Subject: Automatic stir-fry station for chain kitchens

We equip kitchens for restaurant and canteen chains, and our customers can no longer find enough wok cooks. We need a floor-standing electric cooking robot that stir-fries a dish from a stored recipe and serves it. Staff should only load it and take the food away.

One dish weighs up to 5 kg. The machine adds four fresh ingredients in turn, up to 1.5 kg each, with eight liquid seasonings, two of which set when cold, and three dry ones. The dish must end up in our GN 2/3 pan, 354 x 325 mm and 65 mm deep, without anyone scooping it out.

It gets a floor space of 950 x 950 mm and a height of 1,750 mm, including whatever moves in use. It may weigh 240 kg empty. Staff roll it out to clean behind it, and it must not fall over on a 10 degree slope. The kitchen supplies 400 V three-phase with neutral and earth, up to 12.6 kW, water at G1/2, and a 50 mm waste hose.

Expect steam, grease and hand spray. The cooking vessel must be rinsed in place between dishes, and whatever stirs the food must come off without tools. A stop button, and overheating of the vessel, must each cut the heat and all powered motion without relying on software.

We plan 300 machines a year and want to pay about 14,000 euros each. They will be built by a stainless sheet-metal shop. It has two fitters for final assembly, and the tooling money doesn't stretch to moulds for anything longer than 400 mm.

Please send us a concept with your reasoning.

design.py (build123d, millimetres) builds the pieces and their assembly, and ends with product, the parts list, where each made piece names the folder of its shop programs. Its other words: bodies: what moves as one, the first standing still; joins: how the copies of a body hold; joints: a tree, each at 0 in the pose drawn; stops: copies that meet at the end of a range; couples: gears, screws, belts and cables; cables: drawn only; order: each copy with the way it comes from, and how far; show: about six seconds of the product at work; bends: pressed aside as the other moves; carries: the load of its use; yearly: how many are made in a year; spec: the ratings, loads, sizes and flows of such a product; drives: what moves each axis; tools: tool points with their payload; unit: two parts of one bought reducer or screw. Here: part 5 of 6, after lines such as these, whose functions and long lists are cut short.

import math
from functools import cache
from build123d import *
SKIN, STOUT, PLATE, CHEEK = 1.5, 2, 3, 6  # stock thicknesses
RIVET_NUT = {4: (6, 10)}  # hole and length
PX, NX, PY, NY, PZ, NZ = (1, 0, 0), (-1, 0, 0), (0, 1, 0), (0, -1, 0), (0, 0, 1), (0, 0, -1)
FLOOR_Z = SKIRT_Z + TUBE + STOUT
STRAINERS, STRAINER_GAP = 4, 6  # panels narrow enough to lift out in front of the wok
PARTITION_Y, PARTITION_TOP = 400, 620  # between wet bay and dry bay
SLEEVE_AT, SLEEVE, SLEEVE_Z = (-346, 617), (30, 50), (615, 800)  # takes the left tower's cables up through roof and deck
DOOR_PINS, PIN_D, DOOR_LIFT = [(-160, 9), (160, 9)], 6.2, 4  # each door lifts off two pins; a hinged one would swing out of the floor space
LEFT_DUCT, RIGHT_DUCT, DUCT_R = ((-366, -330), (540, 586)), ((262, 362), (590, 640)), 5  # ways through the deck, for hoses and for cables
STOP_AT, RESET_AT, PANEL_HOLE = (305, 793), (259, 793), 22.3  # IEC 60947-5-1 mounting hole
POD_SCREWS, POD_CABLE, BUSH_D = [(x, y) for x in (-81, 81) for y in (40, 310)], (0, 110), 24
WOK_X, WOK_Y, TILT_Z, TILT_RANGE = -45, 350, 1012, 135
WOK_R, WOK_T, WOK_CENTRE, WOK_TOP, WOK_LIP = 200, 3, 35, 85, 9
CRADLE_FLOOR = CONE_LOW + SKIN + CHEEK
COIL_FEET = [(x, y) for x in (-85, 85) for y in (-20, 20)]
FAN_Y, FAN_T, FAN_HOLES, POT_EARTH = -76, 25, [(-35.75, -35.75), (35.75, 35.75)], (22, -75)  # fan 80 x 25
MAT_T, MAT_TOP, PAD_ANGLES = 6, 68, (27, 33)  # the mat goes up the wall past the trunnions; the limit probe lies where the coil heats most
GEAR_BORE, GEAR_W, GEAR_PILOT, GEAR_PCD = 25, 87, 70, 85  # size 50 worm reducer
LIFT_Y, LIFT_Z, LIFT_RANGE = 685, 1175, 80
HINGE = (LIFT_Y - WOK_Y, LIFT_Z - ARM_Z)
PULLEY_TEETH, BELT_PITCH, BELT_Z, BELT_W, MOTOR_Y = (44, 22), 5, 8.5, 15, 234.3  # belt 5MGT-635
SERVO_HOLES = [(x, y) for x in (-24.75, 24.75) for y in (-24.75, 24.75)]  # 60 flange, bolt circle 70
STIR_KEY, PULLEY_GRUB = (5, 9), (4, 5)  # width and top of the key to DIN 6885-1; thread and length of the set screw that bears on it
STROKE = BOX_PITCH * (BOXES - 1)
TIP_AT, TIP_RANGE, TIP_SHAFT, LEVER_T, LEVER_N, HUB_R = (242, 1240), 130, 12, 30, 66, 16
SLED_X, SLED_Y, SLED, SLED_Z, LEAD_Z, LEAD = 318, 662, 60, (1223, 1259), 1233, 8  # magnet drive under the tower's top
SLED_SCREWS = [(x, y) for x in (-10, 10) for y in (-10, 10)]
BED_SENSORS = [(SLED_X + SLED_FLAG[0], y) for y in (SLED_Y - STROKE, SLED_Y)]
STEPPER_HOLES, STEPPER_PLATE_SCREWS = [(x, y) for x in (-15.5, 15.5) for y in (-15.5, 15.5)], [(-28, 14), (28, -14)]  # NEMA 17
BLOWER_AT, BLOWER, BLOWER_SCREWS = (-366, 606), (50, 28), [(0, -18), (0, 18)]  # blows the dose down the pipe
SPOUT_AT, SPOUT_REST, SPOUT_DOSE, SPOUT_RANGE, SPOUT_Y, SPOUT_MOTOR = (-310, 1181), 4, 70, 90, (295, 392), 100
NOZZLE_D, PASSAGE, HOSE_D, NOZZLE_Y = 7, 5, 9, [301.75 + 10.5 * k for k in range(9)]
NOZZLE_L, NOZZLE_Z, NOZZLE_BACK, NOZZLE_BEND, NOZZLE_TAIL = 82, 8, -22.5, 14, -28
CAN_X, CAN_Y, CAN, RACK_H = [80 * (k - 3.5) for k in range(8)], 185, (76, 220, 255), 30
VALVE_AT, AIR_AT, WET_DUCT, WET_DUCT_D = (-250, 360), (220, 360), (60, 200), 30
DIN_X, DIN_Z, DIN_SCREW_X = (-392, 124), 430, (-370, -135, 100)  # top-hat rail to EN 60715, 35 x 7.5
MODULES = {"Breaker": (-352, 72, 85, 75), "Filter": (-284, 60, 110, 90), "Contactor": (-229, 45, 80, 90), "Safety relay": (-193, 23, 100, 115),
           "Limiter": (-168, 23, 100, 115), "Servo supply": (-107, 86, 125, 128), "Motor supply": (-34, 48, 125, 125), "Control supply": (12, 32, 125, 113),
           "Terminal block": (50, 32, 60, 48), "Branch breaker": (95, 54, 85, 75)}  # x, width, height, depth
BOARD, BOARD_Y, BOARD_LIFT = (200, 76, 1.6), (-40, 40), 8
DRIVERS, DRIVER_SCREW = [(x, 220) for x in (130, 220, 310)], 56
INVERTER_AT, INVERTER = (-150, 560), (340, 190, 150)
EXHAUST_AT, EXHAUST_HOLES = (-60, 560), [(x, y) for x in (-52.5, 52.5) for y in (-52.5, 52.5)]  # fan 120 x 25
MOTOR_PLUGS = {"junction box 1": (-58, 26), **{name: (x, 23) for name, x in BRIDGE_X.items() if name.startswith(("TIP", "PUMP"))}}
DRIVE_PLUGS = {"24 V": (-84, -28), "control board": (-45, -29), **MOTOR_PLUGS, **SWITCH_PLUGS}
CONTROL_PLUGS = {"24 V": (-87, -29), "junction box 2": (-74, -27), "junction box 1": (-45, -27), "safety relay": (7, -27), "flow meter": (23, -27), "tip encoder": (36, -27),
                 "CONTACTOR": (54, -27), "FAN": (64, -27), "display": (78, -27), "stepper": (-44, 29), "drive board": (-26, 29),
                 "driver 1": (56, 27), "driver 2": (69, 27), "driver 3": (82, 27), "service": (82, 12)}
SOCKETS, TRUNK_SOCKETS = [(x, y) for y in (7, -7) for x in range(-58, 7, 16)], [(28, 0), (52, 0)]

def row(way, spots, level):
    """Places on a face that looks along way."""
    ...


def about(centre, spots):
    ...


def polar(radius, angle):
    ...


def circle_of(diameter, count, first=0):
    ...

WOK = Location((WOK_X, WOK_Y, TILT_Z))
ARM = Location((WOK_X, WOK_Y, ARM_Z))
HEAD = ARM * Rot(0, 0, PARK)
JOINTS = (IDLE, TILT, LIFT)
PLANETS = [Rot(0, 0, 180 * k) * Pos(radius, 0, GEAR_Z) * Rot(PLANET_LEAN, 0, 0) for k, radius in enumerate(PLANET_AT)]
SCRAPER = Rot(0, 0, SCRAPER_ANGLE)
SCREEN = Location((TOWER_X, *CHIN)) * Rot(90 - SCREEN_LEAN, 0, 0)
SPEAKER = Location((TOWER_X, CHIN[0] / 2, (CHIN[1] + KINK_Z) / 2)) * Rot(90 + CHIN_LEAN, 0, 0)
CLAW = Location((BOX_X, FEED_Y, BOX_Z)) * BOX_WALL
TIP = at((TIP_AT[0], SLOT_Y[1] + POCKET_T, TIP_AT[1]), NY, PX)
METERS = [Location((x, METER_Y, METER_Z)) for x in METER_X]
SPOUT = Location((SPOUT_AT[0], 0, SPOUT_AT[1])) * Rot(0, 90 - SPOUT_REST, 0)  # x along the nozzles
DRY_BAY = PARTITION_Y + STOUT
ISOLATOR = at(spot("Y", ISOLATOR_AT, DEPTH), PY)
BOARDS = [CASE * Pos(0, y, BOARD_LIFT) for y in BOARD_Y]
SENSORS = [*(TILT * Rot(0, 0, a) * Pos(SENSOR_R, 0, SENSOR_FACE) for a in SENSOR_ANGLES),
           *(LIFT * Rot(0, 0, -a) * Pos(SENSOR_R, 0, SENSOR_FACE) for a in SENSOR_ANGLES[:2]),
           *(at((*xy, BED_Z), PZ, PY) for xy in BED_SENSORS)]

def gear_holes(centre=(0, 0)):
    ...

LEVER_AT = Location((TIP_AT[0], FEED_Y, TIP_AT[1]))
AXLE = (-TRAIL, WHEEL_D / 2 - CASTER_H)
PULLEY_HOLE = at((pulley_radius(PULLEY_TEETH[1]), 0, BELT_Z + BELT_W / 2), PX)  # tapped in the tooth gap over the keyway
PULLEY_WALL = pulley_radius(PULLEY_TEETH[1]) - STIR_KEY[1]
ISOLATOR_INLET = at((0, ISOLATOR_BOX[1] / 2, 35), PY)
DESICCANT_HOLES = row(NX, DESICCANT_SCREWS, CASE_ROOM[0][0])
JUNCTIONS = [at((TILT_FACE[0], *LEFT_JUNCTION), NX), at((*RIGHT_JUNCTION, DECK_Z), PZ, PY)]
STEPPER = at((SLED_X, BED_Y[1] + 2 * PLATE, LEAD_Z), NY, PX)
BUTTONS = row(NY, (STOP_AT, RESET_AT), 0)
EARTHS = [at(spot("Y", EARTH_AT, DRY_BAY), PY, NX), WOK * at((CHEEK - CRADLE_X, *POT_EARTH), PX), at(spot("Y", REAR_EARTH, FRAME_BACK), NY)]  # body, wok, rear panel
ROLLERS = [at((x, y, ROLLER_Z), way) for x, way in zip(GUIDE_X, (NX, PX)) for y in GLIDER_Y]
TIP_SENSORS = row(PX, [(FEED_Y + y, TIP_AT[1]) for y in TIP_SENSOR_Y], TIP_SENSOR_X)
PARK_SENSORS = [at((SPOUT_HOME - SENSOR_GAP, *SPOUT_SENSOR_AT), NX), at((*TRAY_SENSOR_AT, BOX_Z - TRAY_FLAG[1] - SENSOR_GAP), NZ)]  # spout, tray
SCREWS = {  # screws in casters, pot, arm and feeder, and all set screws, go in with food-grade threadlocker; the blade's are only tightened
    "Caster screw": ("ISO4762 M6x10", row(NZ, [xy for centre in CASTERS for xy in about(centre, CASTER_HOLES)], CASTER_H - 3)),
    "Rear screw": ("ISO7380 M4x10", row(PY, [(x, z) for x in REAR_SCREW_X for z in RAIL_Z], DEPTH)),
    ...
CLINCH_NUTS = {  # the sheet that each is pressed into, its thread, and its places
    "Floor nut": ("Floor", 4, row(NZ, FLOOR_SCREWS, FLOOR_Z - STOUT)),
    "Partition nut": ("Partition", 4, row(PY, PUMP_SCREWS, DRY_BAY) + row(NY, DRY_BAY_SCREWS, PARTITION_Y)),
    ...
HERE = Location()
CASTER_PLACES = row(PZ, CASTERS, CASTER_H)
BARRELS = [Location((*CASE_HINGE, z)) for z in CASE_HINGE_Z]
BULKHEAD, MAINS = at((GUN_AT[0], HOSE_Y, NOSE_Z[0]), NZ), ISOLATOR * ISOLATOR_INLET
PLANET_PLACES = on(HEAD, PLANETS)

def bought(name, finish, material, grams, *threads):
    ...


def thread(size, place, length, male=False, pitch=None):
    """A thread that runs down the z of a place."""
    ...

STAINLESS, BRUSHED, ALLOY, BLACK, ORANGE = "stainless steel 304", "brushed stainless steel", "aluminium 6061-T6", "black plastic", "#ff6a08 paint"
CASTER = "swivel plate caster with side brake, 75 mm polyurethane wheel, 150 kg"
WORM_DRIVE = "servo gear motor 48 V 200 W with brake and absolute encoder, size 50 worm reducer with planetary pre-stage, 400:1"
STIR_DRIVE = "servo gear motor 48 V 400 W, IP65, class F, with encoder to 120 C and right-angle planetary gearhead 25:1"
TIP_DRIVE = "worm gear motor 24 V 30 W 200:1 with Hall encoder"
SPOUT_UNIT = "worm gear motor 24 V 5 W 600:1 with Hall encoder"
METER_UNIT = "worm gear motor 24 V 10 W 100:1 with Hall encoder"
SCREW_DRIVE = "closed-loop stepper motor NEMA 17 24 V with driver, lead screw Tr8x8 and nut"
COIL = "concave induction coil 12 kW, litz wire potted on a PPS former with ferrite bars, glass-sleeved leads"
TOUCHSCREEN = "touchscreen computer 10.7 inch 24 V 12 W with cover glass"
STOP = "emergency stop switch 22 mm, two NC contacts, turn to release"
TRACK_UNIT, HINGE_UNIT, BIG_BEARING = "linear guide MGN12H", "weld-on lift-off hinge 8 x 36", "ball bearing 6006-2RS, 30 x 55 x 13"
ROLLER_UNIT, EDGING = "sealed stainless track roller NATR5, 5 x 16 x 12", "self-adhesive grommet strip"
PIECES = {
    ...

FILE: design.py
    "Cover seal": bought("food-grade silicone sealant, also spread under the cover's rim", "black rubber", "silicone rubber", 3),
    "Serving pan": {**bought("food pan GN 2/3 to EN 631, 65 deep", "stainless steel", STAINLESS, 950), "prop": True},
    "Rear nut": bought("blind rivet nut M4, small head", "stainless steel", STAINLESS, 1.2, thread(4, HERE, RIVET_NUT[4][1])),
    "Caster plate": bought(CASTER, "zinc steel", "steel", 190),
    "Caster fork": bought(CASTER, "zinc steel", "steel", 230),
    "Caster wheel": bought(CASTER, "black rubber", "polyurethane", 130),
    "Touch glass": bought(TOUCHSCREEN, "#0c0c0c plastic", "glass", 160),
    "Display": bought(TOUCHSCREEN, "#4e4e51 plastic", "glass", 520),
    "Speaker": bought("waterproof loudspeaker 8 ohm 5 W", BLACK, "ABS", 90),
    "Stop switch": bought(STOP, "#f2b200 plastic", "PA6", 45, thread(22, HERE, 14, True, 1.5)),
    "Stop knob": bought(STOP, "#e8201c plastic", "PA6", 15),
    "Reset button": bought("flush push button 22 mm, IP66, one NO contact", BLACK, "PA6", 25, thread(22, HERE, 14, True, 1.5)),
    "Panel nut": bought("panel nut M22 x 1.5", "stainless steel", "stainless steel", 10, thread(22, Pos(0, 0, 5), 5, False, 1.5)),
    "Coil former": bought(COIL, BLACK, "PPS", 900, *(thread(6, place, 16) for place in row(NZ, COIL_FEET, CRADLE_FLOOR))),
    "Coil winding": bought(COIL, "copper", "copper", 2200),
    "Coil ferrite": bought(COIL, "dark grey paint", "ferrite", 65),
    "Insulation": bought("ceramic fibre mat faced with silica cloth, metal-free, bowl-shaped, 17 thick over the coil and 6 up the wall", "white fabric", "ceramic fibre", 400),
    "Thermistor": bought("spring-loaded pan probe Pt1000, to 400 C, with glass-sleeved lead", "stainless steel", "stainless steel", 70, thread(6, HERE, 5.5, True)),
    "Limit probe": bought("weld-pad thermocouple type K, insulated, with mineral-insulated lead and plug", "stainless steel", "stainless steel", 5),
    "Rim gasket": bought("self-adhesive silicone strip 14 x 2, food grade", "black rubber", "silicone rubber", 48),
    "Coil fan": bought("fan 80 x 25, 24 V 10 W, potted to IP68", BLACK, "PBT", 130),
    "Drive key": bought("parallel key DIN 6885-3 8 x 5 x 50", "steel", "steel", 15),
    "Pulley key": bought("parallel key DIN 6885-1 5 x 5 x 18", "steel", "steel", 3),
    "Carrier key": bought("parallel key DIN 6885-1 6 x 6 x 22", "steel", "steel", 6),
    "Joint bearing": bought(BIG_BEARING, "steel", "bearing steel", 62),
    "Joint inner ring": bought(BIG_BEARING, "steel", "bearing steel", 55),
    "Joint seal": bought("shaft lip seal 35 x 55 x 8, FKM", "black rubber", "rubber FKM", 18),
    "Planet seal": bought("shaft lip seal 17 x 35 x 7 with dust lip, food-grade FKM", "black rubber", "rubber FKM", 9),
    "Worm reducer": bought(WORM_DRIVE, "#8fa3b3 paint", "aluminium", 3100,
                           *(thread(8, place, 16) for place in row(PZ, gear_holes(), GEAR_W / 2) + row(NZ, gear_holes(), -GEAR_W / 2))),
    "Worm wheel": bought(WORM_DRIVE, "bronze", "bronze", 1200),
    "Braked servo": bought(WORM_DRIVE, "black paint", "aluminium", 1400),
    "Sensor": bought("flat inductive proximity sensor, range 5, 24 V PNP", "#e0b000 plastic", "PBT", 12),
    "Tip sensor": bought("inductive proximity sensor M8 x 1, 20 long, range 3, 24 V PNP, side cable", "stainless steel", "stainless steel", 8, thread(8, Pos(0, 0, 15), 15, True, 1)),
    "Park sensor": bought("inductive proximity sensor M8 x 1, 30 long, all metals, range 3, IP68, 24 V PNP", "stainless steel", "stainless steel", 12, thread(8, Pos(0, 0, 28), 28, True, 1)),
    "Index sensor": bought("flat inductive proximity sensor to 150 C, range 5, 24 V PNP", "stainless steel", "stainless steel", 25),
    "Index spacer": bought("spacer sleeve 3.2 x 8 x 28", "aluminium", "aluminium", 3),
    "Roller": bought(ROLLER_UNIT, "stainless steel", "stainless steel", 9),
    "Roller hub": bought(ROLLER_UNIT, "stainless steel", "stainless steel", 5),
    "Stir servo": bought(STIR_DRIVE, "black paint", "aluminium", 2400, *(thread(5, place, 9) for place in row(NZ, SERVO_HOLES, 0))),
    "Stir output": bought(STIR_DRIVE, "steel", "steel", 110),
    "Motor pulley": bought("nickel-plated timing pulley 5MGT, 22 teeth, bore 14 with keyway and set screw", "nickel", "steel", 115,
                           thread(PULLEY_GRUB[0], PULLEY_HOLE, PULLEY_WALL)),
    "Spindle pulley": bought("nickel-plated timing pulley 5MGT, 44 teeth, bore 17 with keyway", "nickel", "steel", 520),
    "Belt": bought("carbon-cord timing belt 5MGT-635-15, high-temperature grade to 140 C", "black rubber", "polyurethane", 30),
    "Track": bought(TRACK_UNIT, "steel", "steel", 250),
    "Track carriage": bought(TRACK_UNIT, "steel", "steel", 54, *(thread(3, place, 4.5) for place in row(PZ, SLED_SCREWS, 13))),
    "Stepper": bought(SCREW_DRIVE, "black paint", "steel", 420, *(thread(3, place, 4.5) for place in row(PZ, STEPPER_HOLES, 0))),
    "Lead screw": bought(SCREW_DRIVE, "stainless steel", "stainless steel", 220),
    "Lead nut": bought(SCREW_DRIVE, "bronze", "bronze", 15),
    "Small bush": bought("flanged polymer bush 6 x 8 x 4", "#d8cc90 plastic", "acetal", 1),
    "Lever bush": bought("flanged polymer bush 12 x 14 x 5", "#d8cc90 plastic", "acetal", 1),
    "Tip motor": bought(TIP_DRIVE, "zinc steel", "zinc", 480),
    "Tip output": bought(TIP_DRIVE, "steel", "steel", 110),
    "Spout motor": bought(SPOUT_UNIT, "zinc steel", "zinc", 150),
    "Spout output": bought(SPOUT_UNIT, "steel", "steel", 15),
    "Meter motor": bought(METER_UNIT, "zinc steel", "zinc", 150),
    "Meter output": bought(METER_UNIT, "steel", "steel", 15),
    "Blower": bought("brushless radial blower 24 V 30 W with driver, 12 m3/h at 2 kPa", BLACK, "PA6", 75, *(thread(3, place, 7) for place in row(PZ, BLOWER_SCREWS, 0))),
    "Hinge post": bought(HINGE_UNIT, "stainless steel", STAINLESS, 9),
    "Hinge cap": bought(HINGE_UNIT, "stainless steel", STAINLESS, 5),
    "Window magnet": bought("block magnet 20 x 10 x 10", "nickel", "neodymium", 15),
    "Desiccant holder": bought("screw-on holder with a food-grade silica-gel cartridge", "white plastic", "PP", 26, *(thread(3, place, 8) for place in DESICCANT_HOLES)),
    "Gun holder": bought("wall holder for a rinse gun", "white plastic", "ABS", 55),
    "Rinse gun": bought("rinse gun with trigger valve, push-in inlet", "chrome", "brass", 420),
    "Coiled hose": bought("coiled polyurethane water hose 9 mm with push-in ends", "#dcdcdc plastic", "TPU", 120),
    "Bulkhead": bought("push-in bulkhead fitting M22 for 9 mm hose", "chrome", "brass", 60, thread(22, HERE, 12, True, 1.5)),
    "Can": bought("seasoning can 4 L with dip tube", "#eeeeea plastic", "PP", 260),
    "Heated pot": bought("heated oil pot 4 L with traced hose, 24 V 55 W in all, with 45 C thermostat, thermal fuse and dip tube", "stainless steel", "stainless steel", 1100),
    "Pump": bought("peristaltic dosing pump 24 V 15 W, 15 ml/s, for hose 6 x 9", "#e08a20 plastic", "PC", 260),
    "Water valve": bought("solenoid water valve 24 V 6 W with strainer, flow meter and rinse outlet, G1/2", "brass", "brass", 480),
    "Air pump": bought("diaphragm air pump 24 V 12 W", BLACK, "PA6", 380),
    "Inverter": bought("induction inverter 3 x 400 V 12 kW, full bridge, with two fans and an isolated CAN port", "aluminium", "aluminium", 9500),
    "Servo driver": bought("servo driver 48 V 10 A, 30 A peak, CAN, with brake output", "dark grey paint", "aluminium", 290),
    "DIN rail": bought("top-hat rail 35 x 7.5, 516 long", "zinc steel", "steel", 170),
    "Isolator": bought("enclosed mains isolator, 4 poles, 400 V 32 A, IP65, lockable handle", "#b8b8b4 plastic", "PC", 380, thread(25, ISOLATOR_INLET, 14, False, 1.5)),
    "Breaker": bought("circuit breaker with residual-current trip, 4 poles, 400 V 25 A, 30 mA, with rail clip", "#e6e6e0 plastic", "PA6", 520),
    "Branch breaker": bought("circuit breaker, 3 poles, 400 V 10 A, with rail clip", "#e6e6e0 plastic", "PA6", 340),
    "Filter": bought("low-leakage mains filter 3 x 400 V 32 A with rail clip", "aluminium", "aluminium", 900),
    "Contactor": bought("contactor 400 V 32 A, coil 24 V, with rail clip", "dark grey plastic", "PA6", 450),
    "Safety relay": bought("two-channel safety relay 24 V with monitored reset and rail clip", "#f2c400 plastic", "PA6", 190),
    "Limiter": bought("safety temperature limiter to EN 14597 for type K, set to 330 C, trips on a broken lead, reset by hand, 24 V, with rail clip", "#3a5a8c plastic", "PA6", 180),
    "Servo supply": bought("power supply 48 V 20 A with rail clip", "aluminium", "aluminium", 1700),
    "Motor supply": bought("power supply 24 V 20 A with rail clip", "aluminium", "aluminium", 1000),
    "Control supply": bought("power supply 24 V 5 A with rail clip", "aluminium", "aluminium", 600),
    "Terminal block": bought("terminal block with earth terminal and rail clip", "#6c9a3c plastic", "PA6", 110),
    "Junction box": bought("sealed distribution box, ten 6-pin M8 sockets and two 19-pin M16 trunk sockets", "dark grey plastic", "PBT", 160),
    "Earth lug": bought("ring cable lug M4 for 4 mm2", "tin", "copper", 2),
    "Earth washer": bought("toothed lock washer DIN 6797 A4.3", "stainless steel", "stainless steel", 0.2),
    "Exhaust fan": bought("fan 120 x 25, 24 V 6 W", BLACK, "PBT", 160),
    "Cable bush": bought("push-in cable bush for a 24 hole", BLACK, "PA6", 2),
    **{name: bought(EDGING, "black rubber", "rubber EPDM", grams) for name, grams in (("Left edging", 3), ("Right edging", 3), ("Spout edging", 3), ("Entry edging", 4))},
    "Blanking plug": bought("push-in blanking plug for a 6.5 hole", "black rubber", "rubber EPDM", 0.4),
    "Grommet": bought("cable grommet for a 30 hole", "black rubber", "rubber EPDM", 3),
    "Mains gland": bought("cable gland M25", BLACK, "PA6", 22, thread(25, HERE, 12, True, 1.5)),
}
PIECES["Lift collar"]["folder"] = PIECES["Trunnion collar"]["folder"] = "collar"
PIECES["Scraper blade"]["flexible"] = True
PIECES["Sled flag"]["finish"] = "zinc steel"  # its sensors see plain steel at their full range


def every(*names):
    """Copies by name: "Post 1-4" is a run, "Post 2" one of them, the name of a screw or clinch nut all of it, any other name its only copy."""
    found = []
    for name in names:
        stem, _, run = name.rpartition(" ")
        if not run[0].isdigit():
            stem, run = name, f"1-{len((SCREWS | CLINCH_NUTS).get(name, [[HERE]])[-1])}"
        found += [f"{stem}-{k}" for k in range(int(run.split("-")[0]), int(run.split("-")[-1]) + 1)]
    return found


def joined(how, piece, *others):
    return [[other, *every(piece), how] for other in every(*others)]


def paired(how, firsts, seconds):
    """Joins each of the second copies to its share of the first."""
    firsts, seconds = every(firsts), every(seconds)
    return [[first, seconds[k * len(seconds) // len(firsts)], how] for k, first in enumerate(firsts)]


def along(place, way=PZ):
    return tuple(round(c, 5) for c in Plane(place).from_local_coords(way) - place.position)


def point(place, *local):
    return tuple(round(c, 3) for c in (place * Pos(*local or (0, 0, 0))).position)


def hinge(name, base, place, axis, limits=None, **more):
    return {"name": name, "type": "hinge", "on": base, "moves": name, "at": place, "axis": axis, **({"range": limits} if limits else {}), **more}


def drive(joint, case, output, rated, peak, speed, brake=False):
    return {"joint": joint, "by": every(case, output), "rated": rated, "peak": peak, "speed": speed, "brake": brake}


def put(way, travel, *names):
    return {"put": [name for name in names if name[0] == "@"] or every(*names), "from": way, "travel": travel}


def led(path, *names):
    return {"put": [name for name in names if name[0] == "@"] or every(*names), "path": path}


def laid(how, *names):
    return {"put": every(*names), "in_place": how}


def bench(group, *steps):
    return {"group": group, "steps": list(steps)}


def fasten(*names, then=()):
    """Steps that drive screws in along their axes; then: their way out of a tight place."""
    steps = {}
    for copy in every(*names):
        name, number = copy.rsplit("-", 1)
        standard, places = SCREWS[name]
        way = along(places[int(number) - 1])
        travel = int(standard.split("x")[1]) + 1
        move = {"path": [[c * travel for c in way], *then]} if then else {"from": way, "travel": travel}
        steps.setdefault((name, way), {"put": [], **move})["put"].append(copy)
    return list(steps.values())


def clinched(name, *more):
    """The group of a sheet with its nuts pressed in."""
    sheet, _, places = CLINCH_NUTS[name]
    sides = {}
    for copy, place in zip(every(name), places):
        sides.setdefault(along(place), []).append(copy)
    return bench(sheet.lower(), put(PZ, 5, sheet), *({"put": copies, "from": way, "travel": 5} for way, copies in sides.items()), *more)

def cable(d, finish, *way):
    """A line through corners, which it rounds at over three diameters; a body's name stands before the corners that it carries."""
    body, corners = "frame", []
    for item in way:
        if isinstance(item, str):
            body = item
        else:
            corners.append((body, Vector(item)))
    legs = [b - a for (_, a), (_, b) in zip(corners, corners[1:])]
    through = [(*corners[0], legs[0])]
    for k, ((body, corner), before, after) in enumerate(zip(corners[1:], legs, legs[1:])):
        room = min(before.length * (0.95 if k == 0 else 0.49), after.length * (0.95 if k == len(legs) - 2 else 0.49))
        reach = min(max(3.3 * d * math.tan(math.radians(before.get_angle(after)) / 2), d), room)
        through += [(body, corner - before.normalized() * reach, before), (body, corner + after.normalized() * reach, after)]
    through.append((*corners[-1], legs[-1]))
    return {"d": d, "finish": finish, "through": [[body, [round(c, 2) for c in p], [round(c, 4) for c in leg.normalized()]] for body, p, leg in through]}


BODIES = {
    "frame": every("Post 1-4"),
    "tilt": every("Wok", "Rim ring", "Rim gasket", "Earth washer 2", "Earth lug 2", "Earth screw 2", "Shell", "Cone", "Cradle", "Trunnion boss 1-2", "Vent hood 1-2", "Fan nut",
                  "Coil former", "Coil winding", "Coil ferrite 1-8", "Insulation", "Thermistor", "Limit probe", "Coil fan", "Rim screw", "Wok screw", "Coil screw", "Fan screw",
                  "Idle trunnion", "Drive shaft 1", "Drive key 1", "Trunnion screw", "Trunnion collar 1-2", "Joint inner ring 1", "Worm wheel 1", "Flag hub 1", "Flag screw 1"),
    "lift": every("Arm root", "Arm beam", "Arm left plate", "Arm right plate", "Arm cover", "Cover seal", "Motor plate", "Stir servo", "Belt", "Sun quill", "Spindle bearing",
                  "Carrier bearing", "Index sensor", "Index spacer", "Index screw", "Lift collar", "Drive shaft 2", "Drive key 2", "Joint inner ring 2", "Worm wheel 2", "Flag hub 2",
                  "Flag screw 2", "Lift shaft screw", "Beam screw", "Arm plate screw", "Cover screw", "Quill screw", "Servo screw", "Motor plate screw"),
    "stir": every("Spindle", "Pulley key", "Carrier key", "End washer", "End cap", "Index flag", "Spindle screw", "Pulley screw", "Spindle pulley", "Spindle inner ring",
                  "Carrier inner ring", "Carrier spacer", "Carrier", "Head seal", "Planet bearing 1-2", "Pilot bearing 1-2", "Circlip 1-2", "Planet seal 1-2", "Scraper",
                  "Scraper pin", "Scraper blade", "Blade screw"),
    "stir motor": every("Stir output", "Motor pulley", "Pulley set screw"),
    "slow paddle": every("Slow planet", "Planet inner ring 1", "Pilot inner ring 1", "Tool stem 1", "Paddle 1", "Tool pin 1"),
    "fast paddle": every("Fast planet", "Planet inner ring 2", "Pilot inner ring 2", "Tool stem 2", "Paddle 2", "Tool pin 2"),
    "select": every("Box tray", "Tray flag 1-4", "Glider 1-4", "Roller hub 1-4", "Roller screw", "Roller nut 1-4", "Sled flag", "Magnet block", "Tray screw", "Drive magnet 1-8", "Sled", "Sled screw", "Track carriage", "Lead nut", "Box 2-4", "Box shoe 2-4",
                    "Shoe screw 3-8"),
    **{f"roller {k}": every(f"Roller {k}") for k in (1, 2, 3, 4)},
    "lead screw": every("Lead screw"),
    "tip": every("Lever", "Claw", "Tip output", "Lever screw", "Lever flag", "Claw screw"),
    "first box": every("Box 1", "Box shoe 1", "Shoe screw 1-2"),
    "spout": every("Nozzle bar", "Nozzle 1-9", "Spout pin", "Spout output", "Bar screw"),
    **{f"meter {k}": every(f"Meter rotor {k}", f"Meter output {k}", f"Rotor screw {k}") for k in (1, 2, 3)},
    "window": every("Window frame", "Window pane", "Hinge cap 1-2"),
    **{f"swivel {k}": every(f"Caster fork {k}") for k in (1, 2, 3, 4)},
    **{f"wheel {k}": every(f"Caster wheel {k}") for k in (1, 2, 3, 4)},
}

JOINS = [
    *joined("weld", "Post 1", "Front rail 1-2", "Side rail 1", "Side rail 3", "Caster pad 1", "Side panel 1"),
    *joined("weld", "Post 2", "Front rail 1-2", "Side rail 2", "Side rail 4", "Caster pad 2", "Side panel 2"),
    *joined("weld", "Post 3", "Rear rail 1-2", "Side rail 1", "Side rail 3", "Caster pad 3", "Side panel 1"),
    *joined("weld", "Post 4", "Rear rail 1-2", "Side rail 2", "Side rail 4", "Caster pad 4", "Side panel 2"),
    *joined("weld", "Front rail 2", "Side rail 5-6", "Door catch 1-2"), *joined("weld", "Front rail 1", "Door ledge 1-2"), *joined("weld", "Rear rail 2", "Side rail 5-6"),
    *joined("weld", "Floor", "Front rail 1", "Rear rail 1", "Side rail 1-2", "Partition", "Can rack", "Waste pipe"),
    *joined("weld", "Partition", "Side rail 3-4", "Drip roof"), *joined("weld", "Basin", "Waste pipe", "Basin end 1-2"), *joined("weld", "Cable sleeve", "Drip roof", "Deck"),
    *joined("weld", "Rear panel", "Rear hood 1-3"),
    *joined("weld", "Deck", "Front rail 2", "Rear rail 2", "Side rail 3-6", "Side panel 1-2", "Basin", "Basin end 1-2", "Left wall", "Column front", "Left back", "Left cheek", "Lift cheek",
            "Column cover", "Splash wall", "Tower wall", "Tower cheek", "Tower front", "Tower back", "Panel tab 2"),
    *joined("weld", "Left wall", "Hatch frame", "Left strip", "Column front", "Left back", "Pedestal"), *joined("weld", "Left strip", "Column front"),
    *joined("weld", "Left cheek", "Left strip", "Column front", "Left back", "Pedestal", "Column cover", "Splash wall"),
    *joined("weld", "Lift cheek", "Pedestal", "Splash wall", "Lift stop"),
    *joined("weld", "Tower wall", "Splash wall", "Tower cheek", "Tower front", "Tower back", "Lever pocket", "Pocket floor", "Lever rest", "Panel tab 5-7"),
    *joined("weld", "Tower front", "Panel tab 1", "Panel tab 8"), *joined("weld", "Tower back", "Panel tab 3-4"), *joined("weld", "Lever pocket", "Pocket floor"),
    *joined("weld", "Case bottom", "Case top", "Case sill", "Case shelf"), *joined("weld", "Case top", "Panel tab 9-12", "Hinge post 1-2"),
    *joined("weld", "Case shelf", "Case sill", "Dry spout"),
    *joined("weld", "Hood", "Hood end 1-2"), *joined("weld", "Hood end 2", "Hood foot"), *joined("weld", "Window frame", "Hinge cap 1-2"),
    *joined("weld", "Cone", "Shell", "Cradle", "Vent hood 1-2"), *joined("weld", "Shell", "Cradle", "Trunnion boss 1-2"), *joined("weld", "Cradle", "Trunnion boss 1-2"),
    *joined("weld", "Wok", "Limit probe"), *joined("glue", "Nozzle bar", "Nozzle 1-9"), *joined("glue", "Arm cover", "Cover seal"),
    *paired("weld", "Door cap 1-2", "Door 1-2"), *paired("weld", "Door liner 1-2", "Door 1-2"), *paired("weld", "Paddle 1-2", "Tool stem 1-2"),
    *paired("glue", "Door pull 1-2", "Door liner 1-2"), *joined("glue", "Window frame", "Window pane"), *joined("glue", "Case top", "Window magnet"),
    *paired("glue", "Door magnet 1-2", "Door catch 1-2"), *joined("glue", "Screen bezel", "Touch glass"), *joined("glue", "Tower front", "Speaker"),
    *joined("glue", "Magnet block", "Drive magnet 1-4"), *joined("glue", "Coil former", "Coil ferrite 1-8"),
    *joined("glue", "Sled", "Drive magnet 5-8"), *joined("glue", "Feeder bed", "Buffer 1-2"),
    *joined("glue", "Carrier", "Planet bearing 1-2", "Pilot bearing 1-2"), *joined("glue", "Rim ring", "Rim gasket"),
    *joined("glue", "Deck", "Left edging", "Right edging"), *joined("glue", "Left strip", "Spout edging"), *joined("glue", "Control case", "Entry edging 1-2"),
    *paired("weld", "Door pin 1-4", "Door ledge 1-2"), *paired("weld", "Door foot 1-2", "Door 1-2"),
    *joined("crimp", "Rear rail 1", *(f"Rear nut {k}" for k in (1, 3, 5, 7))),
    *joined("crimp", "Rear rail 2", *(f"Rear nut {k}" for k in (2, 4, 6, 8))),
    *(join for name, (sheet, *_) in CLINCH_NUTS.items() for join in joined("press", sheet, name)), *joined("press", "Tower wall", "Stud 1-4"), *joined("press", "Rear panel", "Stud 5"),
    *paired("press", "Joint bearing 1-2", "Bearing housing 2-3"), *joined("press", "Bearing housing 1", "Idle bush"), *paired("press", "Joint seal 1-3", "Bearing housing 1-3"),
    *paired("press", "Joint inner ring 1-2", "Drive shaft 1-2"), *paired("press", "Drive key 1-2", "Drive shaft 1-2"),
    *joined("press", "Idle trunnion", "Trunnion collar 1"), *joined("press", "Drive shaft 1", "Trunnion collar 2"), *joined("press", "Drive shaft 2", "Lift collar"),
    *joined("press", "Sun quill", "Spindle bearing", "Carrier bearing"), *joined("press", "Spindle", "Spindle inner ring", "Carrier inner ring", "Pulley key", "Carrier key"),
    *joined("press", "Carrier", "Planet seal 1-2", "Head seal", "End cap"), *joined("press", "Slow planet", "Planet inner ring 1", "Pilot inner ring 1"),
    *joined("press", "Fast planet", "Planet inner ring 2", "Pilot inner ring 2"), *joined("press", "Box tray", "Tray flag 1-4"),
    *joined("snap", "Carrier", "Circlip 1-2", "Scraper pin"), *paired("snap", "Tool pin 1-2", "Tool stem 1-2"),
    *joined("press", "Sled", "Lead nut"), *joined("press", "Feeder bed", "Small bush 1"), *joined("press", "Spout bracket", "Small bush 2"),
    *joined("press", "Lever pocket", "Lever bush"), *joined("press", "Nozzle bar", "Spout pin"), *joined("press", "Control case", "Board post 1-12", "Lid post 1-4"),
    *joined("press", "Coiled hose", "Rinse gun", "Bulkhead"),  # gripped by the push-in fittings' collets
    *joined("press", "Tower front", "Cable bush 1"), *joined("press", "Plinth", "Cable bush 2"), *joined("press", "Tower back", "Cable bush 3"),  # they snap in
    *joined("press", "Partition", "Grommet"), *joined("press", "Lift cheek", "Blanking plug 1-2"),
    *joined("clamp", "DIN rail", *MODULES),
    *joined("rests", "Basin", f"Strainer 1-{STRAINERS}"), *joined("rests", "Floor", "Can 1-6", "Heated pot 1-2"), *joined("rests", "Box tray", "Box 2-4"),
    *paired("rests", "Canister 1-3", "Meter block 1-3"), *paired("rests", "Canister lid 1-3", "Canister 1-3"), *joined("rests", "Gun holder", "Rinse gun"),
    *paired("rests", "Door foot 1-2", "Door ledge 1-2"),
    *joined("rests", "Case top", "Fill lid"), *([*every("Serving pan", f"Strainer {k}"), "rests"] for k in (1, 2, 3)),
]

PADDLES = ("slow paddle", "fast paddle")
AXES = [
    hinge("tilt", "frame", point(WOK), PX, [0, TILT_RANGE], after={"lift": LIFT_RANGE}),  # the controller tilts only while sensor 4 sees the arm up
    hinge("lift", "frame", (WOK_X, LIFT_Y, LIFT_Z), NX, [0, LIFT_RANGE]),
    hinge("stir", "lift", point(ARM), PZ),
    hinge("stir motor", "lift", point(ARM, 0, MOTOR_Y, 0), PZ),
    *(hinge(name, "stir", point(HEAD * place), along(HEAD * place)) for name, place in zip(PADDLES, PLANETS)),
    {"name": "select", "type": "slide", "on": "frame", "moves": "select", "at": (SLED_X, SLED_Y, LEAD_Z), "axis": NY, "range": [0, STROKE]},
    *(hinge(f"roller {k}", "select", point(place), PX) for k, place in enumerate(ROLLERS, 1)),
    hinge("lead screw", "frame", point(STEPPER), PY),
    hinge("tip", "frame", point(LEVER_AT), NY, [0, TIP_RANGE]),
    {"name": "first box", "type": "slide", "on": "tip", "moves": "first box", "at": point(CLAW), "axis": NY, "range": [0, STROKE], "comes_out": True},
    hinge("spout", "frame", (SPOUT_AT[0], sum(SPOUT_Y) / 2, SPOUT_AT[1]), NY, [0, SPOUT_RANGE]),
    *(hinge(f"meter {k}", "frame", point(place), PY) for k, place in enumerate(METERS, 1)),
    hinge("window", "frame", point(BARRELS[0]), NZ, [0, 267], lifts_off=True),
    *(hinge(f"swivel {k}", "frame", point(place), PZ) for k, place in enumerate(CASTER_PLACES, 1)),
    *(hinge(f"wheel {k}", f"swivel {k}", point(place, 0, *AXLE), PX) for k, place in enumerate(CASTER_PLACES, 1)),
]

IN, PAST_POST = [along(place, NZ) for place in JOINTS], [(0, 135, 0), (-30, 0, 0), (0, 160, 0)]
UP_PLANET, DOWN_PLANET = [[along(HEAD * place, way) for place in PLANETS] for way in (PZ, NZ)]
ORDER = [
    # welded body
    {"put": every("Post 1-4")}, put(NY, 40, "Front rail 1"), put(PY, 40, "Rear rail 1"), put(NZ, 40, "Side rail 1-2"), put(NZ, 20, "Caster pad 1-4"),
    clinched("Floor nut"), put(PZ, 640, "@floor"), clinched("Partition nut"), put(PZ, 640, "@partition"), put(PZ, 640, "Can rack", "Drip roof"), put(NZ, 540, "Waste pipe"),
    put(PZ, 40, "Front rail 2", "Rear rail 2"), put(PZ, 40, "Side rail 3-6"), put(NZ, 40, "Door catch 1-2"), put(PY, 20, "Rear nut 1-8"),
    bench("basin", put(PZ, 5, "Basin"), put(NX, 10, "Basin end 1"), put(PX, 10, "Basin end 2")), put(PZ, 130, "@basin"),
    put(NY, 40, "Door ledge 1-2"), put(NZ, 20, "Door pin 1-4"), put(NX, 60, "Side panel 1"), put(PX, 60, "Side panel 2"), clinched("Deck nut"), put(PZ, 40, "@deck"), put(PZ, 150, "Cable sleeve"),
    put(PZ, 20, "Left cheek", "Lift cheek", "Tower cheek"), clinched("Guide nut", put(PZ, 15, "Stud 1-4")), put(NX, 20, "@tower wall"),
    put(NY, 60, "Splash wall"), put(NY, 40, "Lift stop"), put(PX, 180, "Tower front"), clinched("Isolator nut"), put(PY, 120, "@tower back"),
    put(PX, 180, "Lever pocket"), put(PX, 180, "Pocket floor"), put(PZ, 20, "Lever rest"), put(PX, 20, "Panel tab 1-8"), put(NY, 110, "Column cover"),
    put(NX, 90, "Column front", "Left back"), clinched("Strip nut"), put(NX, 90, "@left strip"), clinched("Case nut"), put(PZ, 130, "@pedestal"),
    bench("left wall", put(PZ, 5, "Left wall"), put(PX, 10, "Hatch frame")), put(NX, 20, "@left wall"),
    *(put(NZ, 30, f"Caster plate {k}", f"Caster fork {k}", f"Caster wheel {k}") for k in (1, 2, 3, 4)), *fasten("Caster screw"),
    # Each shaft is pressed into its housing on the bench, with the bearing's inner ring backed; it goes in as one unit, hub first through the cheek's bore
    *(bench(name, put(PZ, 5, f"Bearing housing {k + 1}"), put(IN[k], 30, f"Joint bearing {k}", f"Joint inner ring {k}"), put(IN[k], 12, f"Joint seal {k + 1}"),
            put(IN[k], 150, f"Drive shaft {k}"), put(IN[k], 30, collar), put(PY, 10, f"Drive key {k}"),
            put(along(JOINTS[k]), 120, f"Worm reducer {k}", f"Worm wheel {k}", f"Braked servo {k}"))
      for k, name, collar in ((1, "tilt unit", "Trunnion collar 2"), (2, "lift unit", "Lift collar"))),
    put(PX, 220, "@tilt unit"), led([(-41, 0, 0), (0, 170, 0)], "@lift unit"), *fasten("Housing screw 1-4", then=[(-40, 0, 0), (0, -450, 0)]),
    *fasten("Housing screw 5-8", then=[(40, 0, 0), (0, 180, 0)]),
    # wok
    put(PZ, 130, f"Strainer 1-{STRAINERS}"), put(PZ, 110, "Serving pan"), clinched("Fan nut", put(NZ, 10, "Vent hood 1-2")),
    bench("pot", put(PZ, 5, "@cone"), put(PZ, 120, "Cradle"), put(PZ, 240, "Shell"), put(NX, 20, "Trunnion boss 1"), put(PX, 20, "Trunnion boss 2"),
          put(PZ, 20, "Rim ring"), *fasten("Rim screw"), put(PZ, 10, "Rim gasket"),
          *(led([(30, 0, 0), (0, 0, 180)], name) for name in ("Earth washer 2", "Earth lug 2")), *fasten("Earth screw 2", then=[(30, 0, 0), (0, 0, 180)]),
          put(PZ, 330, "Coil fan", "Thermistor"), *fasten("Fan screw"), put(PZ, 330, "Coil former", "Coil winding", "Coil ferrite 1-8"), *fasten("Coil screw")),
    led([(-3.5, 0, 0), (0, 0, 15), (0, -620, 0)], "@pot"), *fasten("Trunnion screw 7-12"),
    bench("idle unit", put(PZ, 5, "Bearing housing 1"), put(IN[0], 30, "Idle bush"), put(IN[0], 12, "Joint seal 1"), put(IN[0], 40, "Idle trunnion"), put(IN[0], 30, "Trunnion collar 1")),
    led([(-41, 0, 0), (0, 100, 0), (-90, 0, 0)], "@idle unit"), *fasten("Idle housing screw", then=[(-45, 0, 0)]), *fasten("Trunnion screw 1-6"),
    bench("wok", put(PZ, 5, "Wok"), put(NZ, 10, "Limit probe"), put(NZ, 240, "Insulation")), led([(0, 0, 62), (0, -16, 0), (0, 0, 230)], "@wok"), *fasten("Wok screw"),
    # arm
    put(PX, 10, "Blanking plug 1-2"), put(PZ, 10, "Lift stop nut"), *fasten("Lift stop screw"),
    led([(7, 0, 0), (0, 0, 120)], "Arm left plate"), led([(4, 0, 0), (0, 0, 120)], "Arm root"), *fasten("Lift shaft screw", then=[(70, 0, 0)]),
    put(PX, 70, "Sensor plate 1"), led([(-28, 0, 0), (0, 150, 0)], "Sensor plate 2"), *fasten("Sensor plate screw"),
    put(PX, 70, "Sensor 1-3"), led([(-30, 0, 0), (0, 110, 0)], "Sensor 4-5"), put(PX, 20, "Sensor washer"), *fasten("Sensor screw 1-5"),
    put(PX, 70, "Flag hub 1"), led([(-25, 0, 0), (0, 130, 0)], "Flag hub 2"), *fasten("Flag screw"),
    *(bench(f"planet {k}", put(PZ, 5, name), put(UP_PLANET[k - 1], 12, f"Pilot bearing {k}", f"Pilot inner ring {k}"),
            put(DOWN_PLANET[k - 1], 65, f"Planet bearing {k}", f"Planet inner ring {k}")) for k, name in ((1, "Slow planet"), (2, "Fast planet"))),
    bench("stirrer", put(PZ, 5, "Carrier"), put(PZ, 12, "Head seal"),
          *(put(way, travel, name) for k, way in enumerate(DOWN_PLANET, 1) for travel, name in ((110, f"@planet {k}"), (60, f"Circlip {k}"), (55, f"Planet seal {k}")))),
    bench("quill", put(PZ, 5, "Sun quill"), put(PZ, 15, "Spindle bearing", "Spindle inner ring"), put(NZ, 140, "Spindle"), put(NZ, 60, "Carrier bearing", "Carrier inner ring"),
          put(NZ, 30, "Carrier spacer"), put(along(HEAD, PX), 30, "Pulley key", "Carrier key"), put(NZ, 100, "@stirrer"), put(NZ, 15, "End washer"), *fasten("Spindle screw"),
          put(NZ, 10, "End cap")),
    bench("beam", put(PZ, 5, "Arm beam"), put(NZ, 30, "@quill"), *fasten("Quill screw"), put(PZ, 40, "Spindle pulley", "Index spacer"), put(PZ, 20, "Index flag"),
          put(PZ, 20, "Index sensor"), *fasten("Pulley screw", "Index screw"),
          *(step for k in (1, 2) for step in (bench(f"tool {k}", put(PZ, 5, f"Tool stem {k}"), put(DOWN_PLANET[k - 1], 30, f"Paddle {k}")), put(DOWN_PLANET[k - 1], 40, f"@tool {k}"),
                                              put(along(PLANET_PLACES[k - 1], PY), 32, f"Tool pin {k}"))),
          bench("scraper", put(PZ, 5, "Scraper"), put(along(HEAD * SCRAPER, PY), 10, "Scraper blade"), *fasten("Blade screw")), put(NZ, 30, "@scraper"),
          put(along(HEAD * SCRAPER, PY), 65, "Scraper pin")),
    led([(3.2, -2.5, 0), (0, 0, 420)], "@beam"), *fasten("Beam screw"),
    bench("stir drive", put(PZ, 5, "Stir servo", "Stir output"), put(NZ, 30, "Motor plate"), *fasten("Servo screw"), put(NZ, 25, "Motor pulley"),
          *fasten("Pulley set screw", then=[(10, 0, 0)])),
    put(PZ, 90, "@stir drive"), laid("wound", "Belt"),  # an endless belt, looped over the pulleys as the drive goes in
    *fasten("Motor plate screw"), put(PX, 20, "Arm right plate"), *fasten("Arm plate screw"),
    put(PZ, 70, "Arm cover"), *fasten("Cover screw", then=[(105, 0, 0)]), laid("poured", "Cover seal"),
    # feeder
    put(PX, 130, "Tip sensor 1-2"), put(NX, 60, "Sensor nut 1", "Sensor nut 3"), put(PX, 130, "Sensor nut 2", "Sensor nut 4"), led([(0, 10, 0), (-60, 0, 0)], "Lever bush"),
    put(NX, 10, "Rest nut 1"), *fasten("Rest screw 1"), put(PZ, 40, "Park sensor 2"), put(PZ, 20, "Sensor nut 7"), led([(0, 0, -40), (140, 0, 0)], "Sensor nut 8"),
    bench("lever", put(PZ, 5, "Lever"), put(along(CLAW, NZ), 20, "Claw"), *fasten("Claw screw", "Lever flag")), put(NX, 60, "@lever"),
    led([(0, 66, 0), (0, 0, -35), (190, 0, 0)], "Tip motor", "Tip output"), *fasten("Tip motor screw"), *fasten("Lever screw", then=[(-80, 0, 0)]),
    bench("sled", put(PZ, 5, "Sled"), put(PZ, 12, "Drive magnet 5-8"), put(PY, 20, "Lead nut"), *fasten("Sled flag")),
    bench("bed", put(PZ, 5, "Feeder bed"), put(PZ, 60, "Track", "Track carriage"), put(PZ, 60, "Sensor 6-7", "Buffer 1-2"), *fasten("Track screw", "Sensor screw 6-7"),
          put(NY, 10, "Small bush 1"), put(PZ, 60, "@sled"), *fasten("Sled screw"),
          bench("stepper", put(PZ, 5, "Stepper", "Lead screw"), put(NY, 420, "Stepper plate"), *fasten("Stepper screw")), put(PY, 415, "@stepper"), *fasten("Stepper plate screw")),
    led([(0, 0, -30), (130, 0, 0)], "@bed"), put(NZ, 60, "Stud nut 1-4"), put(PZ, 20, "Guide rail 1-2"), *fasten("Guide screw", "Stop screw 3-4"),
    *(bench(f"box {k}", put(PZ, 5, f"Box {k}"), put(along(CLAW), 10, f"Box shoe {k}"), *fasten(f"Shoe screw {2 * k - 1}-{2 * k}")) for k in (1, 2, 3, 4)),
    *(bench(f"glider {k}", put(PZ, 5, f"Glider {k}"), put(PY, 30, f"Roller {k}", f"Roller hub {k}"), *fasten(f"Roller screw {k}"), put(along(place, NZ), 15, f"Roller nut {k}"))
      for k, place in enumerate(ROLLERS, 1)),
    bench("tray", put(PZ, 5, "Box tray"), put(PZ, 45, "Tray flag 1-4"), *(put(NZ, 60, f"@glider {k}") for k in (1, 2, 3, 4)), put(NZ, 60, "Magnet block"), put(NZ, 12, "Drive magnet 1-4"), *fasten("Tray screw"),
          *(put(PZ, 130, f"@box {k}") for k in (1, 2, 3, 4))), put(NY, 830, "@tray"), *fasten("Stop screw 1-2"),
    # screen
    put(along(SPEAKER, NZ), 10, "Speaker"), put(NY, 50, "Stop switch", "Stop knob"), put(NY, 40, "Reset button"), put(PY, 45, "Panel nut 1-2"),
    put(along(SCREEN), 10, "Screen trim"), put(along(SCREEN), 10, "Screen bezel"), *fasten("Screen screw"), put(along(SCREEN, NZ), 16, "Cable bush 1"),
    put(along(SCREEN), 15, "Touch glass", "Display"),
    # spout and rinse gun
    put(PX, 40, "Park sensor 1", "Rest nut 2"), put(PX, 20, "Sensor nut 5"), put(NX, 20, "Sensor nut 6"), *fasten("Rest screw 2"),
    bench("spout", put(PZ, 5, "Nozzle bar"), put(along(SPOUT, NX), 95, "Nozzle 1-9")),
    put(PZ, 20, "Spout bracket"), *fasten("Bracket screw"), laid("wound", "Spout edging"), put(PY, 10, "Small bush 2"), put(PX, 50, "@spout"), put(NY, 20, "Spout pin"),
    put(PY, 20, "Spout motor", "Spout output"), *fasten("Spout motor screw", "Bar screw"),
    bench("hood", put(PZ, 5, "Hood"), put(NY, 10, "Hood end 1"), put(PY, 10, "Hood end 2"), put(PY, 10, "Hood foot")), put(PZ, 110, "@hood"), *fasten("Hood screw"),
    put(NY, 20, "Gun holder"), *fasten("Holder screw"), put(NZ, 20, "Bulkhead"),
    led([(0, 0, 15), (-20, 0, 0), (0, 30, 25), (-60, 0, 0)], "Panel nut 3"), put(PZ, 100, "Rinse gun"),
    laid("threaded", "Coiled hose"),  # bent by hand, and pushed into its two fittings
    # dry dispenser
    bench("case", put(PZ, 5, "Case bottom"), put(NY, 10, "Case sill"),
          put(PZ, 50, "Dry spout"), clinched("Shelf nut"), put(PZ, 20, "@case shelf"),
          put(PZ, 120, "Case top"), put(PY, 20, "Panel tab 9-12"), put(NX, 10, "Hinge post 1-2"), put(NY, 60, "Window magnet", "Desiccant holder"), *fasten("Desiccant screw"),
          *(step for k in (1, 2, 3) for step in (
              bench(f"meter {k}", put(PZ, 5, f"Meter motor {k}", f"Meter output {k}"), put(NY, 20, f"Meter rotor {k}"), *fasten(f"Rotor screw {k}"),
                    put(NY, 75, f"Meter block {k}"), *fasten(f"Meter motor screw {2 * k - 1}-{2 * k}")), put(PY, 160, f"@meter {k}"))), *fasten("Meter screw")),
    put(PZ, 10, "Plinth"), put(PZ, 20, "@case"), *fasten("Case screw", then=[(0, 0, 280)]), led([(-8, 0, 0), (0, 130, 0)], "Blower"), *fasten("Blower screw"),
    led([(0, 0, 14), (0, 70, 40)], "Cable bush 2"), put(PZ, 190, "Canister 1-3"), put(PZ, 50, "Canister lid 1-3"), put(PZ, 10, "Fill lid"),
    bench("window", put(PZ, 5, "Window frame"), put(NX, 10, "Hinge cap 1-2"), put(PY, 10, "Window pane")), led([(0, 0, 12.5), (0, -20, 0)], "@window"),
    # dosing and electrics
    put(NY, 420, "Pump 1-8"), *fasten("Pump screw"), led([(0, 0, 60), (0, -420, 0)], "Water valve", "Air pump"), put(PY, 250, "Inverter"),
    *fasten("Floor screw 1-4"), *fasten("Floor screw 5-8", then=[(0, 0, 60)]),
    put(PY, 300, "Servo driver 1-3"), *fasten("Driver screw"),
    led([(0, 150, 0), (40, 0, 0), (0, 150, 0)], "DIN rail"), *fasten("Rail screw", then=[(0, 150, 0), (40, 0, 0), (0, 150, 0)]),
    *(led([(DIN_X[1] + 50 - x, 0, 0), (0, 300, 0)], name) for name, (x, *_) in MODULES.items()),  # each snaps on and off from the front by its own clip
    bench("control", put(PZ, 5, "Control case"), put(NY, 55, "Board post 1-12", "Lid post 1-4")), led(PAST_POST, "@control"), *fasten("Control case screw"),
    put(PY, 290, "Control board", "Drive board"), *fasten("Board screw"), led(PAST_POST, "Control lid"), *fasten("Lid screw", then=PAST_POST),
    put(PY, 20, "Earth washer 1"), put(PY, 20, "Earth lug 1"), *fasten("Earth screw 1"),
    laid("wound", "Left edging", "Right edging", "Entry edging 1-2"), laid("threaded", "Grommet"),  # rubber that is worked onto the sheet's edge by hand
    led([(-40, 0, 0), (0, 0, 30), (-70, 0, 0)], "Junction box 1"), put(PX, 120, "Junction box 2"), *fasten("Junction screw"),
    # panels, doors and what staff put in
    put(NY, 20, "Cable bush 3"), put(PY, 20, "Isolator"), *fasten("Isolator screw"), put(NZ, 20, "Mains gland"),
    clinched("Exhaust nut", put(PY, 15, "Stud 5"), put(PY, 10, "Rear hood 1-3"), put(NY, 15, "Exhaust fan", "Earth washer 3"), put(NY, 15, "Earth lug 3"),
             put(NY, 15, "Stud nut 5"), *fasten("Exhaust screw")),
    put(PY, 40, "@rear panel"), *fasten("Rear screw"),
    put(NX, 10, "Hatch"), put(PX, 10, "Tower panel"), put(PY, 20, "Lift cover", "Case back"), *fasten("Hatch screw", "Tower screw", "Lift cover screw", "Case back screw"),
    led([(0, 0, 32), (0, -310, 0)], "Can 1-6", "Heated pot 1-2"), put(NY, 30, "Door magnet 1-2"),
    *(step for k in (1, 2) for step in (
        bench(f"door {k}", put(PZ, 5, f"Door {k}"), put(NZ, 10, f"Door foot {k}"), put(PZ, 25, f"Door cap {k}"), put(PY, 10, f"Door liner {k}"), put(NY, 25, f"Door pull {k}")), led([(0, 0, DOOR_LIFT + 1), (0, -40, 0)], f"@door {k}"))),
]

POWER, SIGNAL, EARTH, HOSE, WATER = "black rubber", "dark grey rubber", "#8fb520 silicone", "#e9e6dc silicone", "#3a6fd0 polyurethane"
LITZ, HOT = "#d06a1a silicone", "#b04030 silicone"
LANES = (434, 438, 440)  # cable runs under the control lid
LEFT_SOCKETS, RIGHT_SOCKETS = [[point(place, x, y, 19) for x, y in SOCKETS + TRUNK_SOCKETS] for place in JUNCTIONS]
DRIVER_PLUGS = [[(x + 26, DRY_BAY + 46, z + up) for up in (-28, -10, 10, 28)] for x, z in DRIVERS]  # motor, bus in, bus out, control
PUMP_PORT_Y, CAN_NECK, INVERTER_TOP = PARTITION_Y - 15, (CAN_Y + 70, FLOOR_Z + CAN[2] + 22), FLOOR_Z + INVERTER[2]
TOP, BOTTOM = 1, -1


def terminal(name, side, y, z, x=0):
    """Out of the top or bottom of a module on the rail, to a level."""
    middle, _, height, _ = MODULES[name]
    return [(middle + x, y, DIN_Z + side * height / 2), (middle + x, y, z)]


def link(d, finish, first, second, side, y, z, xs=(0, 0)):
    return cable(d, finish, *terminal(first, side, y, z, xs[0]), *terminal(second, side, y, z, xs[1])[::-1])


def from_board(board, plug, lane):
    """Out of a plug, whose place is that of its first pin, to a lane under the lid."""
    x, y, z = point(BOARDS[board], plug[0] + 3, plug[1], BOARD[2])
    return [(x, y, z), (x, lane, z)]


def from_drive_board(name, y, z):
    """Up through the top of the control case, and back."""
    lane = LANES[0] if name in MOTOR_PLUGS else LANES[2]
    way = from_board(1, DRIVE_PLUGS[name], lane)
    return [*way, (way[0][0], lane, 510), (way[0][0], 466, 520), (way[0][0], y, z)]


def from_control_board(name, y, z=288):
    """Down through the bottom of the control case, and back."""
    lane = LANES[1] if CONTROL_PLUGS[name][1] < 0 else LANES[2] + 4
    way = from_board(0, CONTROL_PLUGS[name], lane)
    return [*way, (way[0][0], lane, z), (way[0][0], y, z)]


def to_right(k):
    x, y, z = RIGHT_SOCKETS[k]
    return [(x, y, z + 70), (x, y, z)]


def to_left(k, out=46):
    x, y, z = LEFT_SOCKETS[k]
    return [(x - out, y, z), (x, y, z)]


def lead(place, end=(20, 0), out=(16, 0)):
    return [point(place, *end, 3.5), point(place, end[0] + out[0], end[1] + out[1], 3.5)]


def through_partition(k, y, *way):
    x, z = about(WET_DUCT, circle_of(16, 6))[k]
    return [*way, (x, y, 330), (x, y, z), (x, 384, z)]


def up_sleeve(x, y, low, high):
    return [(SLEEVE_AT[0] + x, SLEEVE_AT[1] + y, z) for z in (low, high)]


def up_hose_duct(k, y, low, high):
    """From the wet bay over the drip roof and up the left tower; the hoses stand three abreast."""
    x, back = LEFT_DUCT[0][0] + 8 + 10 * (k % 3), 10 * (k // 3)
    return [(x, y, low), (x, y, 710 - back), (x, LEFT_DUCT[1][0] + 8 + back, 710 - back), (x, LEFT_DUCT[1][0] + 8 + back, high + back)]


def dosing_hose(finish, k, y, low, *start):
    """It ends in a free bow under the hood, pushed over the tail of its nozzle."""
    tower, nozzle = up_hose_duct(k, y, low, 1069), NOZZLE_Y[k]
    hose = cable(HOSE_D, finish, *start, *tower, (tower[-1][0], nozzle, tower[-1][2]), (-367, nozzle, 1158))
    hose["through"].append(["spout", point(SPOUT, NOZZLE_BACK, nozzle, NOZZLE_TAIL), along(SPOUT)])
    return hose


def to_lug(k):
    return [point(EARTHS[k], 0, 26, 3.5), point(EARTHS[k], 0, 16, 3.5)]


def in_pot(*corners):
    return ["tilt", *(point(WOK, *corner) for corner in corners)]


def in_arm(*corners):
    return ["lift", *(point(ARM, *corner) for corner in corners)]


def into_tilt_shaft(x, y, side, up):
    """Up the right tower, and into the end of the drive shaft."""
    return [(x, y, 850), (389, 470, 940 + 6 * side), (389, WOK_Y + side, TILT_Z + up), (362, WOK_Y + side, TILT_Z + up)]


CABLES = [
    # mains
    cable(14, POWER, point(MAINS, 0, 0, 14), point(MAINS, 0, 0, -14)),
    cable(14, POWER, point(ISOLATOR, -3, 0, 14), (297, 622, 900), (297, 622, 545), (-250, 560, 545), *terminal("Breaker", TOP, 440, 545)[::-1]),
    cable(4, EARTH, point(ISOLATOR, 7, 0, 14), (307, 622, 900), (307, 622, 528), (60, 580, 528), *terminal("Terminal block", TOP, 418, 502, 8)[::-1]),
    cable(4, EARTH, *terminal("Terminal block", BOTTOM, 420, 388), *to_lug(0)),
    cable(4, EARTH, *terminal("Terminal block", BOTTOM, 429, 372, -8), (42, 590, 372), (-355, 590, 372), *up_sleeve(-9, -19, 560, 950), (-390, 580, 990), (-390, WOK_Y, 1007), (-342, WOK_Y, 1007),
          *in_pot((-213, 0, -5), (-211, 22, -32)), *to_lug(1)),
    cable(4, EARTH, *terminal("Terminal block", TOP, 428, 496, -8), (42, 640, 496), (-200, 640, 480), (-230, 660, 575), point(EARTHS[2], 0, 75, 3.5), *to_lug(2)[1:]),
    link(8, POWER, "Breaker", "Filter", BOTTOM, 435, 345, (0, -14)), link(8, POWER, "Filter", "Contactor", BOTTOM, 460, 340, (6, 5)),
    cable(8, POWER, (-224, 476, 398), (-224, 545, 398), (-224, 545, INVERTER_TOP)),
    link(5, POWER, "Contactor", "Branch breaker", TOP, 456, 510, (0, -9)), link(5, POWER, "Filter", "Branch breaker", TOP, 448, 517, (0, 18)),
    *(link(5, POWER, "Branch breaker", name, BOTTOM, y, z, (x, -10)) for name, x, y, z in (("Servo supply", -18, 456, 336), ("Motor supply", 0, 448, 329), ("Control supply", 18, 440, 322))),
    *(cable(6, LITZ, (-262.5, 606 + 4 * side, INVERTER_TOP), (-262.5, 606 + 4 * side, 345), *up_sleeve(4 + 4 * side, -19, 345, 985), (-378 + 3.5 * side, 590, 1016),
            (-378 + 3.5 * side, WOK_Y + 3.5 * side, 1016), (-342, WOK_Y + 3.5 * side, 1016), *in_pot((-212.5, 3.5 * side, 4), (-212.5, 3.5 * side, -50), (-186.5, 3.5 * side, -89))) for side in (-1, 1)),
    # 48 V and the servos
    cable(6, POWER, *terminal("Servo supply", BOTTOM, 490, 320), (156, 490, 320), (156, 490, 210), DRIVER_PLUGS[0][1]),
    *(cable(6, POWER, a[2], (a[2][0], 476, a[2][2]), (b[1][0], 476, b[1][2]), b[1]) for a, b in zip(DRIVER_PLUGS, DRIVER_PLUGS[1:])),
    *(cable(4, SIGNAL, *from_control_board(f"driver {k}", 462 + 6 * k), (plugs[3][0], 462 + 6 * k, plugs[3][2]), plugs[3]) for k, plugs in enumerate(DRIVER_PLUGS, 1)),
    cable(9, POWER, DRIVER_PLUGS[2][0], (336, 615, 192), (336, 615, 824), (336, 363, 824), (303.5, 363, 824)),
    cable(9, POWER, DRIVER_PLUGS[1][0], (246, 632, 192), (60, 632, 318), *up_sleeve(7, 15, 318, 930), (-338, 656, 990), (-189.5, 656, 987), (-189.5, 692, 987)),
    cable(7, POWER, DRIVER_PLUGS[0][0], (156, 620, 192), (60, 620, 305), *up_sleeve(-6, 15, 305, 1100), (-349, 654, 1173), (-300, 654, 1173), (-290, LIFT_Y, 1173),
          (-258, LIFT_Y, 1173), *in_arm((34, HINGE[0], 15), (34, HINGE[0] - 28, 47), (36, 240, 46), (36, 156, 46))),
    cable(4, SIGNAL, (-112.5, 510, INVERTER_TOP), (-112.5, 510, 308), (60, 510, 308), (178, 510, 254), (156, 470, 254), (156, DRY_BAY + 46, 254)),
    # 24 V and screen
    cable(6, POWER, *terminal("Motor supply", TOP, 505, 560), *from_drive_board("24 V", 540, 560)[::-1]),
    cable(4, SIGNAL, *from_board(0, CONTROL_PLUGS["drive board"], 430), *from_board(1, DRIVE_PLUGS["control board"], 430)[::-1]),
    cable(3, POWER, (-34, 527, 445), (-34, 640, 445), (-30, 666, 470), (-30, 666, EXHAUST_AT[1] - 60)),
    cable(4, POWER, *terminal("Control supply", BOTTOM, 482, 300, 8), *from_control_board("24 V", 482, 296)[::-1]),
    cable(7, SIGNAL, *from_control_board("display", 634, 278), (352, 634, 420), (352, 634, 810), (385, 560, 830), (385, 200, 900), point(SCREEN, *POD_CABLE, -50), point(SCREEN, *POD_CABLE, 13)),
    *(cable(2, SIGNAL, point(SPEAKER, x, 0, -SKIN - 22), point(SPEAKER, x, 0, -60), point(SCREEN, x, POD_CABLE[1], -30), point(SCREEN, x, POD_CABLE[1], 13)) for x in (5.5, 8)),
    # stop circuit and temperature limiter
    cable(4, SIGNAL, *terminal("Safety relay", BOTTOM, 498, 296), *from_control_board("safety relay", 500, 296)[::-1]),
    cable(3, SIGNAL, *terminal("Contactor", BOTTOM, 472, 352, 18), (100, 472, 352), *from_control_board("CONTACTOR", 472, 296)[::-1]),
    link(3, SIGNAL, "Contactor", "Limiter", BOTTOM, 425, 355, (12, 0)), link(4, SIGNAL, "Limiter", "Safety relay", TOP, 430, 500, (6, -6)),
    cable(5, SIGNAL, (-193, 517, 440), (-193, 624, 440), (352, 624, 440), (352, 624, 793), (352, 110, 793), (STOP_AT[0], 80, STOP_AT[1]), point(BUTTONS[0], 0, 0, -46)),
    cable(4, SIGNAL, (-193, 517, 420), (-193, 596, 420), (270, 596, 430), (270, 596, 772), (270, 160, 772), (RESET_AT[0], 90, RESET_AT[1]), point(BUTTONS[1], 0, 0, -36)),
    cable(2, HOT, (-168, 517, 448), (-168, 624, 448), (344, 624, 450), *into_tilt_shaft(344, 596, 0, -2.5),
          *in_pot((208, 0, -2.5), *((x, 0, WOK_CENTRE + z) for x, z in (polar(WOK_R + WOK_T + 1.8, a - 90) for a in (77, 70, 63, 56, 49, 42, 37, PAD_ANGLES[1] - 0.5))))),
    # right tower
    cable(8, SIGNAL, *from_control_board("junction box 2", 604), (317, 604, 420), (317, 604, 849), *to_right(11)),
    cable(3, SIGNAL, *lead(SENSORS[0]), (343.5, 440, 880), *to_right(0)), cable(3, SIGNAL, *lead(SENSORS[1], out=(50, 0)), *to_right(1)),
    cable(3, SIGNAL, *lead(SENSORS[2]), (343.5, 490, 1060), *to_right(2)),
    *(cable(3, SIGNAL, point(place, 0, -4, 17.5), point(place, 0, -60, 17.5), (300, 470 + 8 * k, 1120), *to_right(5 + k)) for k, place in enumerate(TIP_SENSORS)),
    *(cable(3, SIGNAL, *lead(place, (14, -8), (0, -16)), (366, y + 14, 1160), (350, 510 + 8 * k, 1100), *to_right(k)) for k, place, (_, y) in zip((8, 9), SENSORS[5:], BED_SENSORS)),
    cable(3, SIGNAL, point(PARK_SENSORS[1], 0, 0, 30), point(PARK_SENSORS[1], 0, 0, 70), (290, 500, 1120), *to_right(3)),
    *(cable(4, HOT, *from_control_board("FAN", 560 + 2 * side, 284 + 2 * side), (330 + 2 * side, 594, 420), *into_tilt_shaft(330 + 2 * side, 594, 2.2 * side, 2),
            *in_pot((212, 2.2 * side, 2), (211, 12 * side, -45), (200, 45 * side, -95), (140, 55 * side, -165), *end))
      for side, end in ((1, [(60, 45, -215), (10, 10, -215)]), (-1, [(85, FAN_Y, -215), (40, FAN_Y, -224)]))),

    cable(5, POWER, *from_drive_board("TIP", 545, 600), (282, 596, 650), (282, 596, 900), (242, 470, 1060), (242, 437, 1095), point(TIP, 0, -118, -18)),
    cable(3, SIGNAL, *from_control_board("tip encoder", 612, 292), (276, 612, 420), (276, 612, 900), (250, 476, 1060), (250, 437, 1095), point(TIP, 8, -118, -18)),
    cable(5, POWER, *from_drive_board("STEPPER", 634, 590), (326, 634, 590), (326, 634, 1000), (SLED_X + 8, 750, 1150), (SLED_X + 8, 750, LEAD_Z - 21)),
    cable(3, SIGNAL, *from_control_board("stepper", 634, 296), (317, 634, 420), (317, 634, 1000), (SLED_X, 750, 1150), (SLED_X, 750, LEAD_Z - 21)),
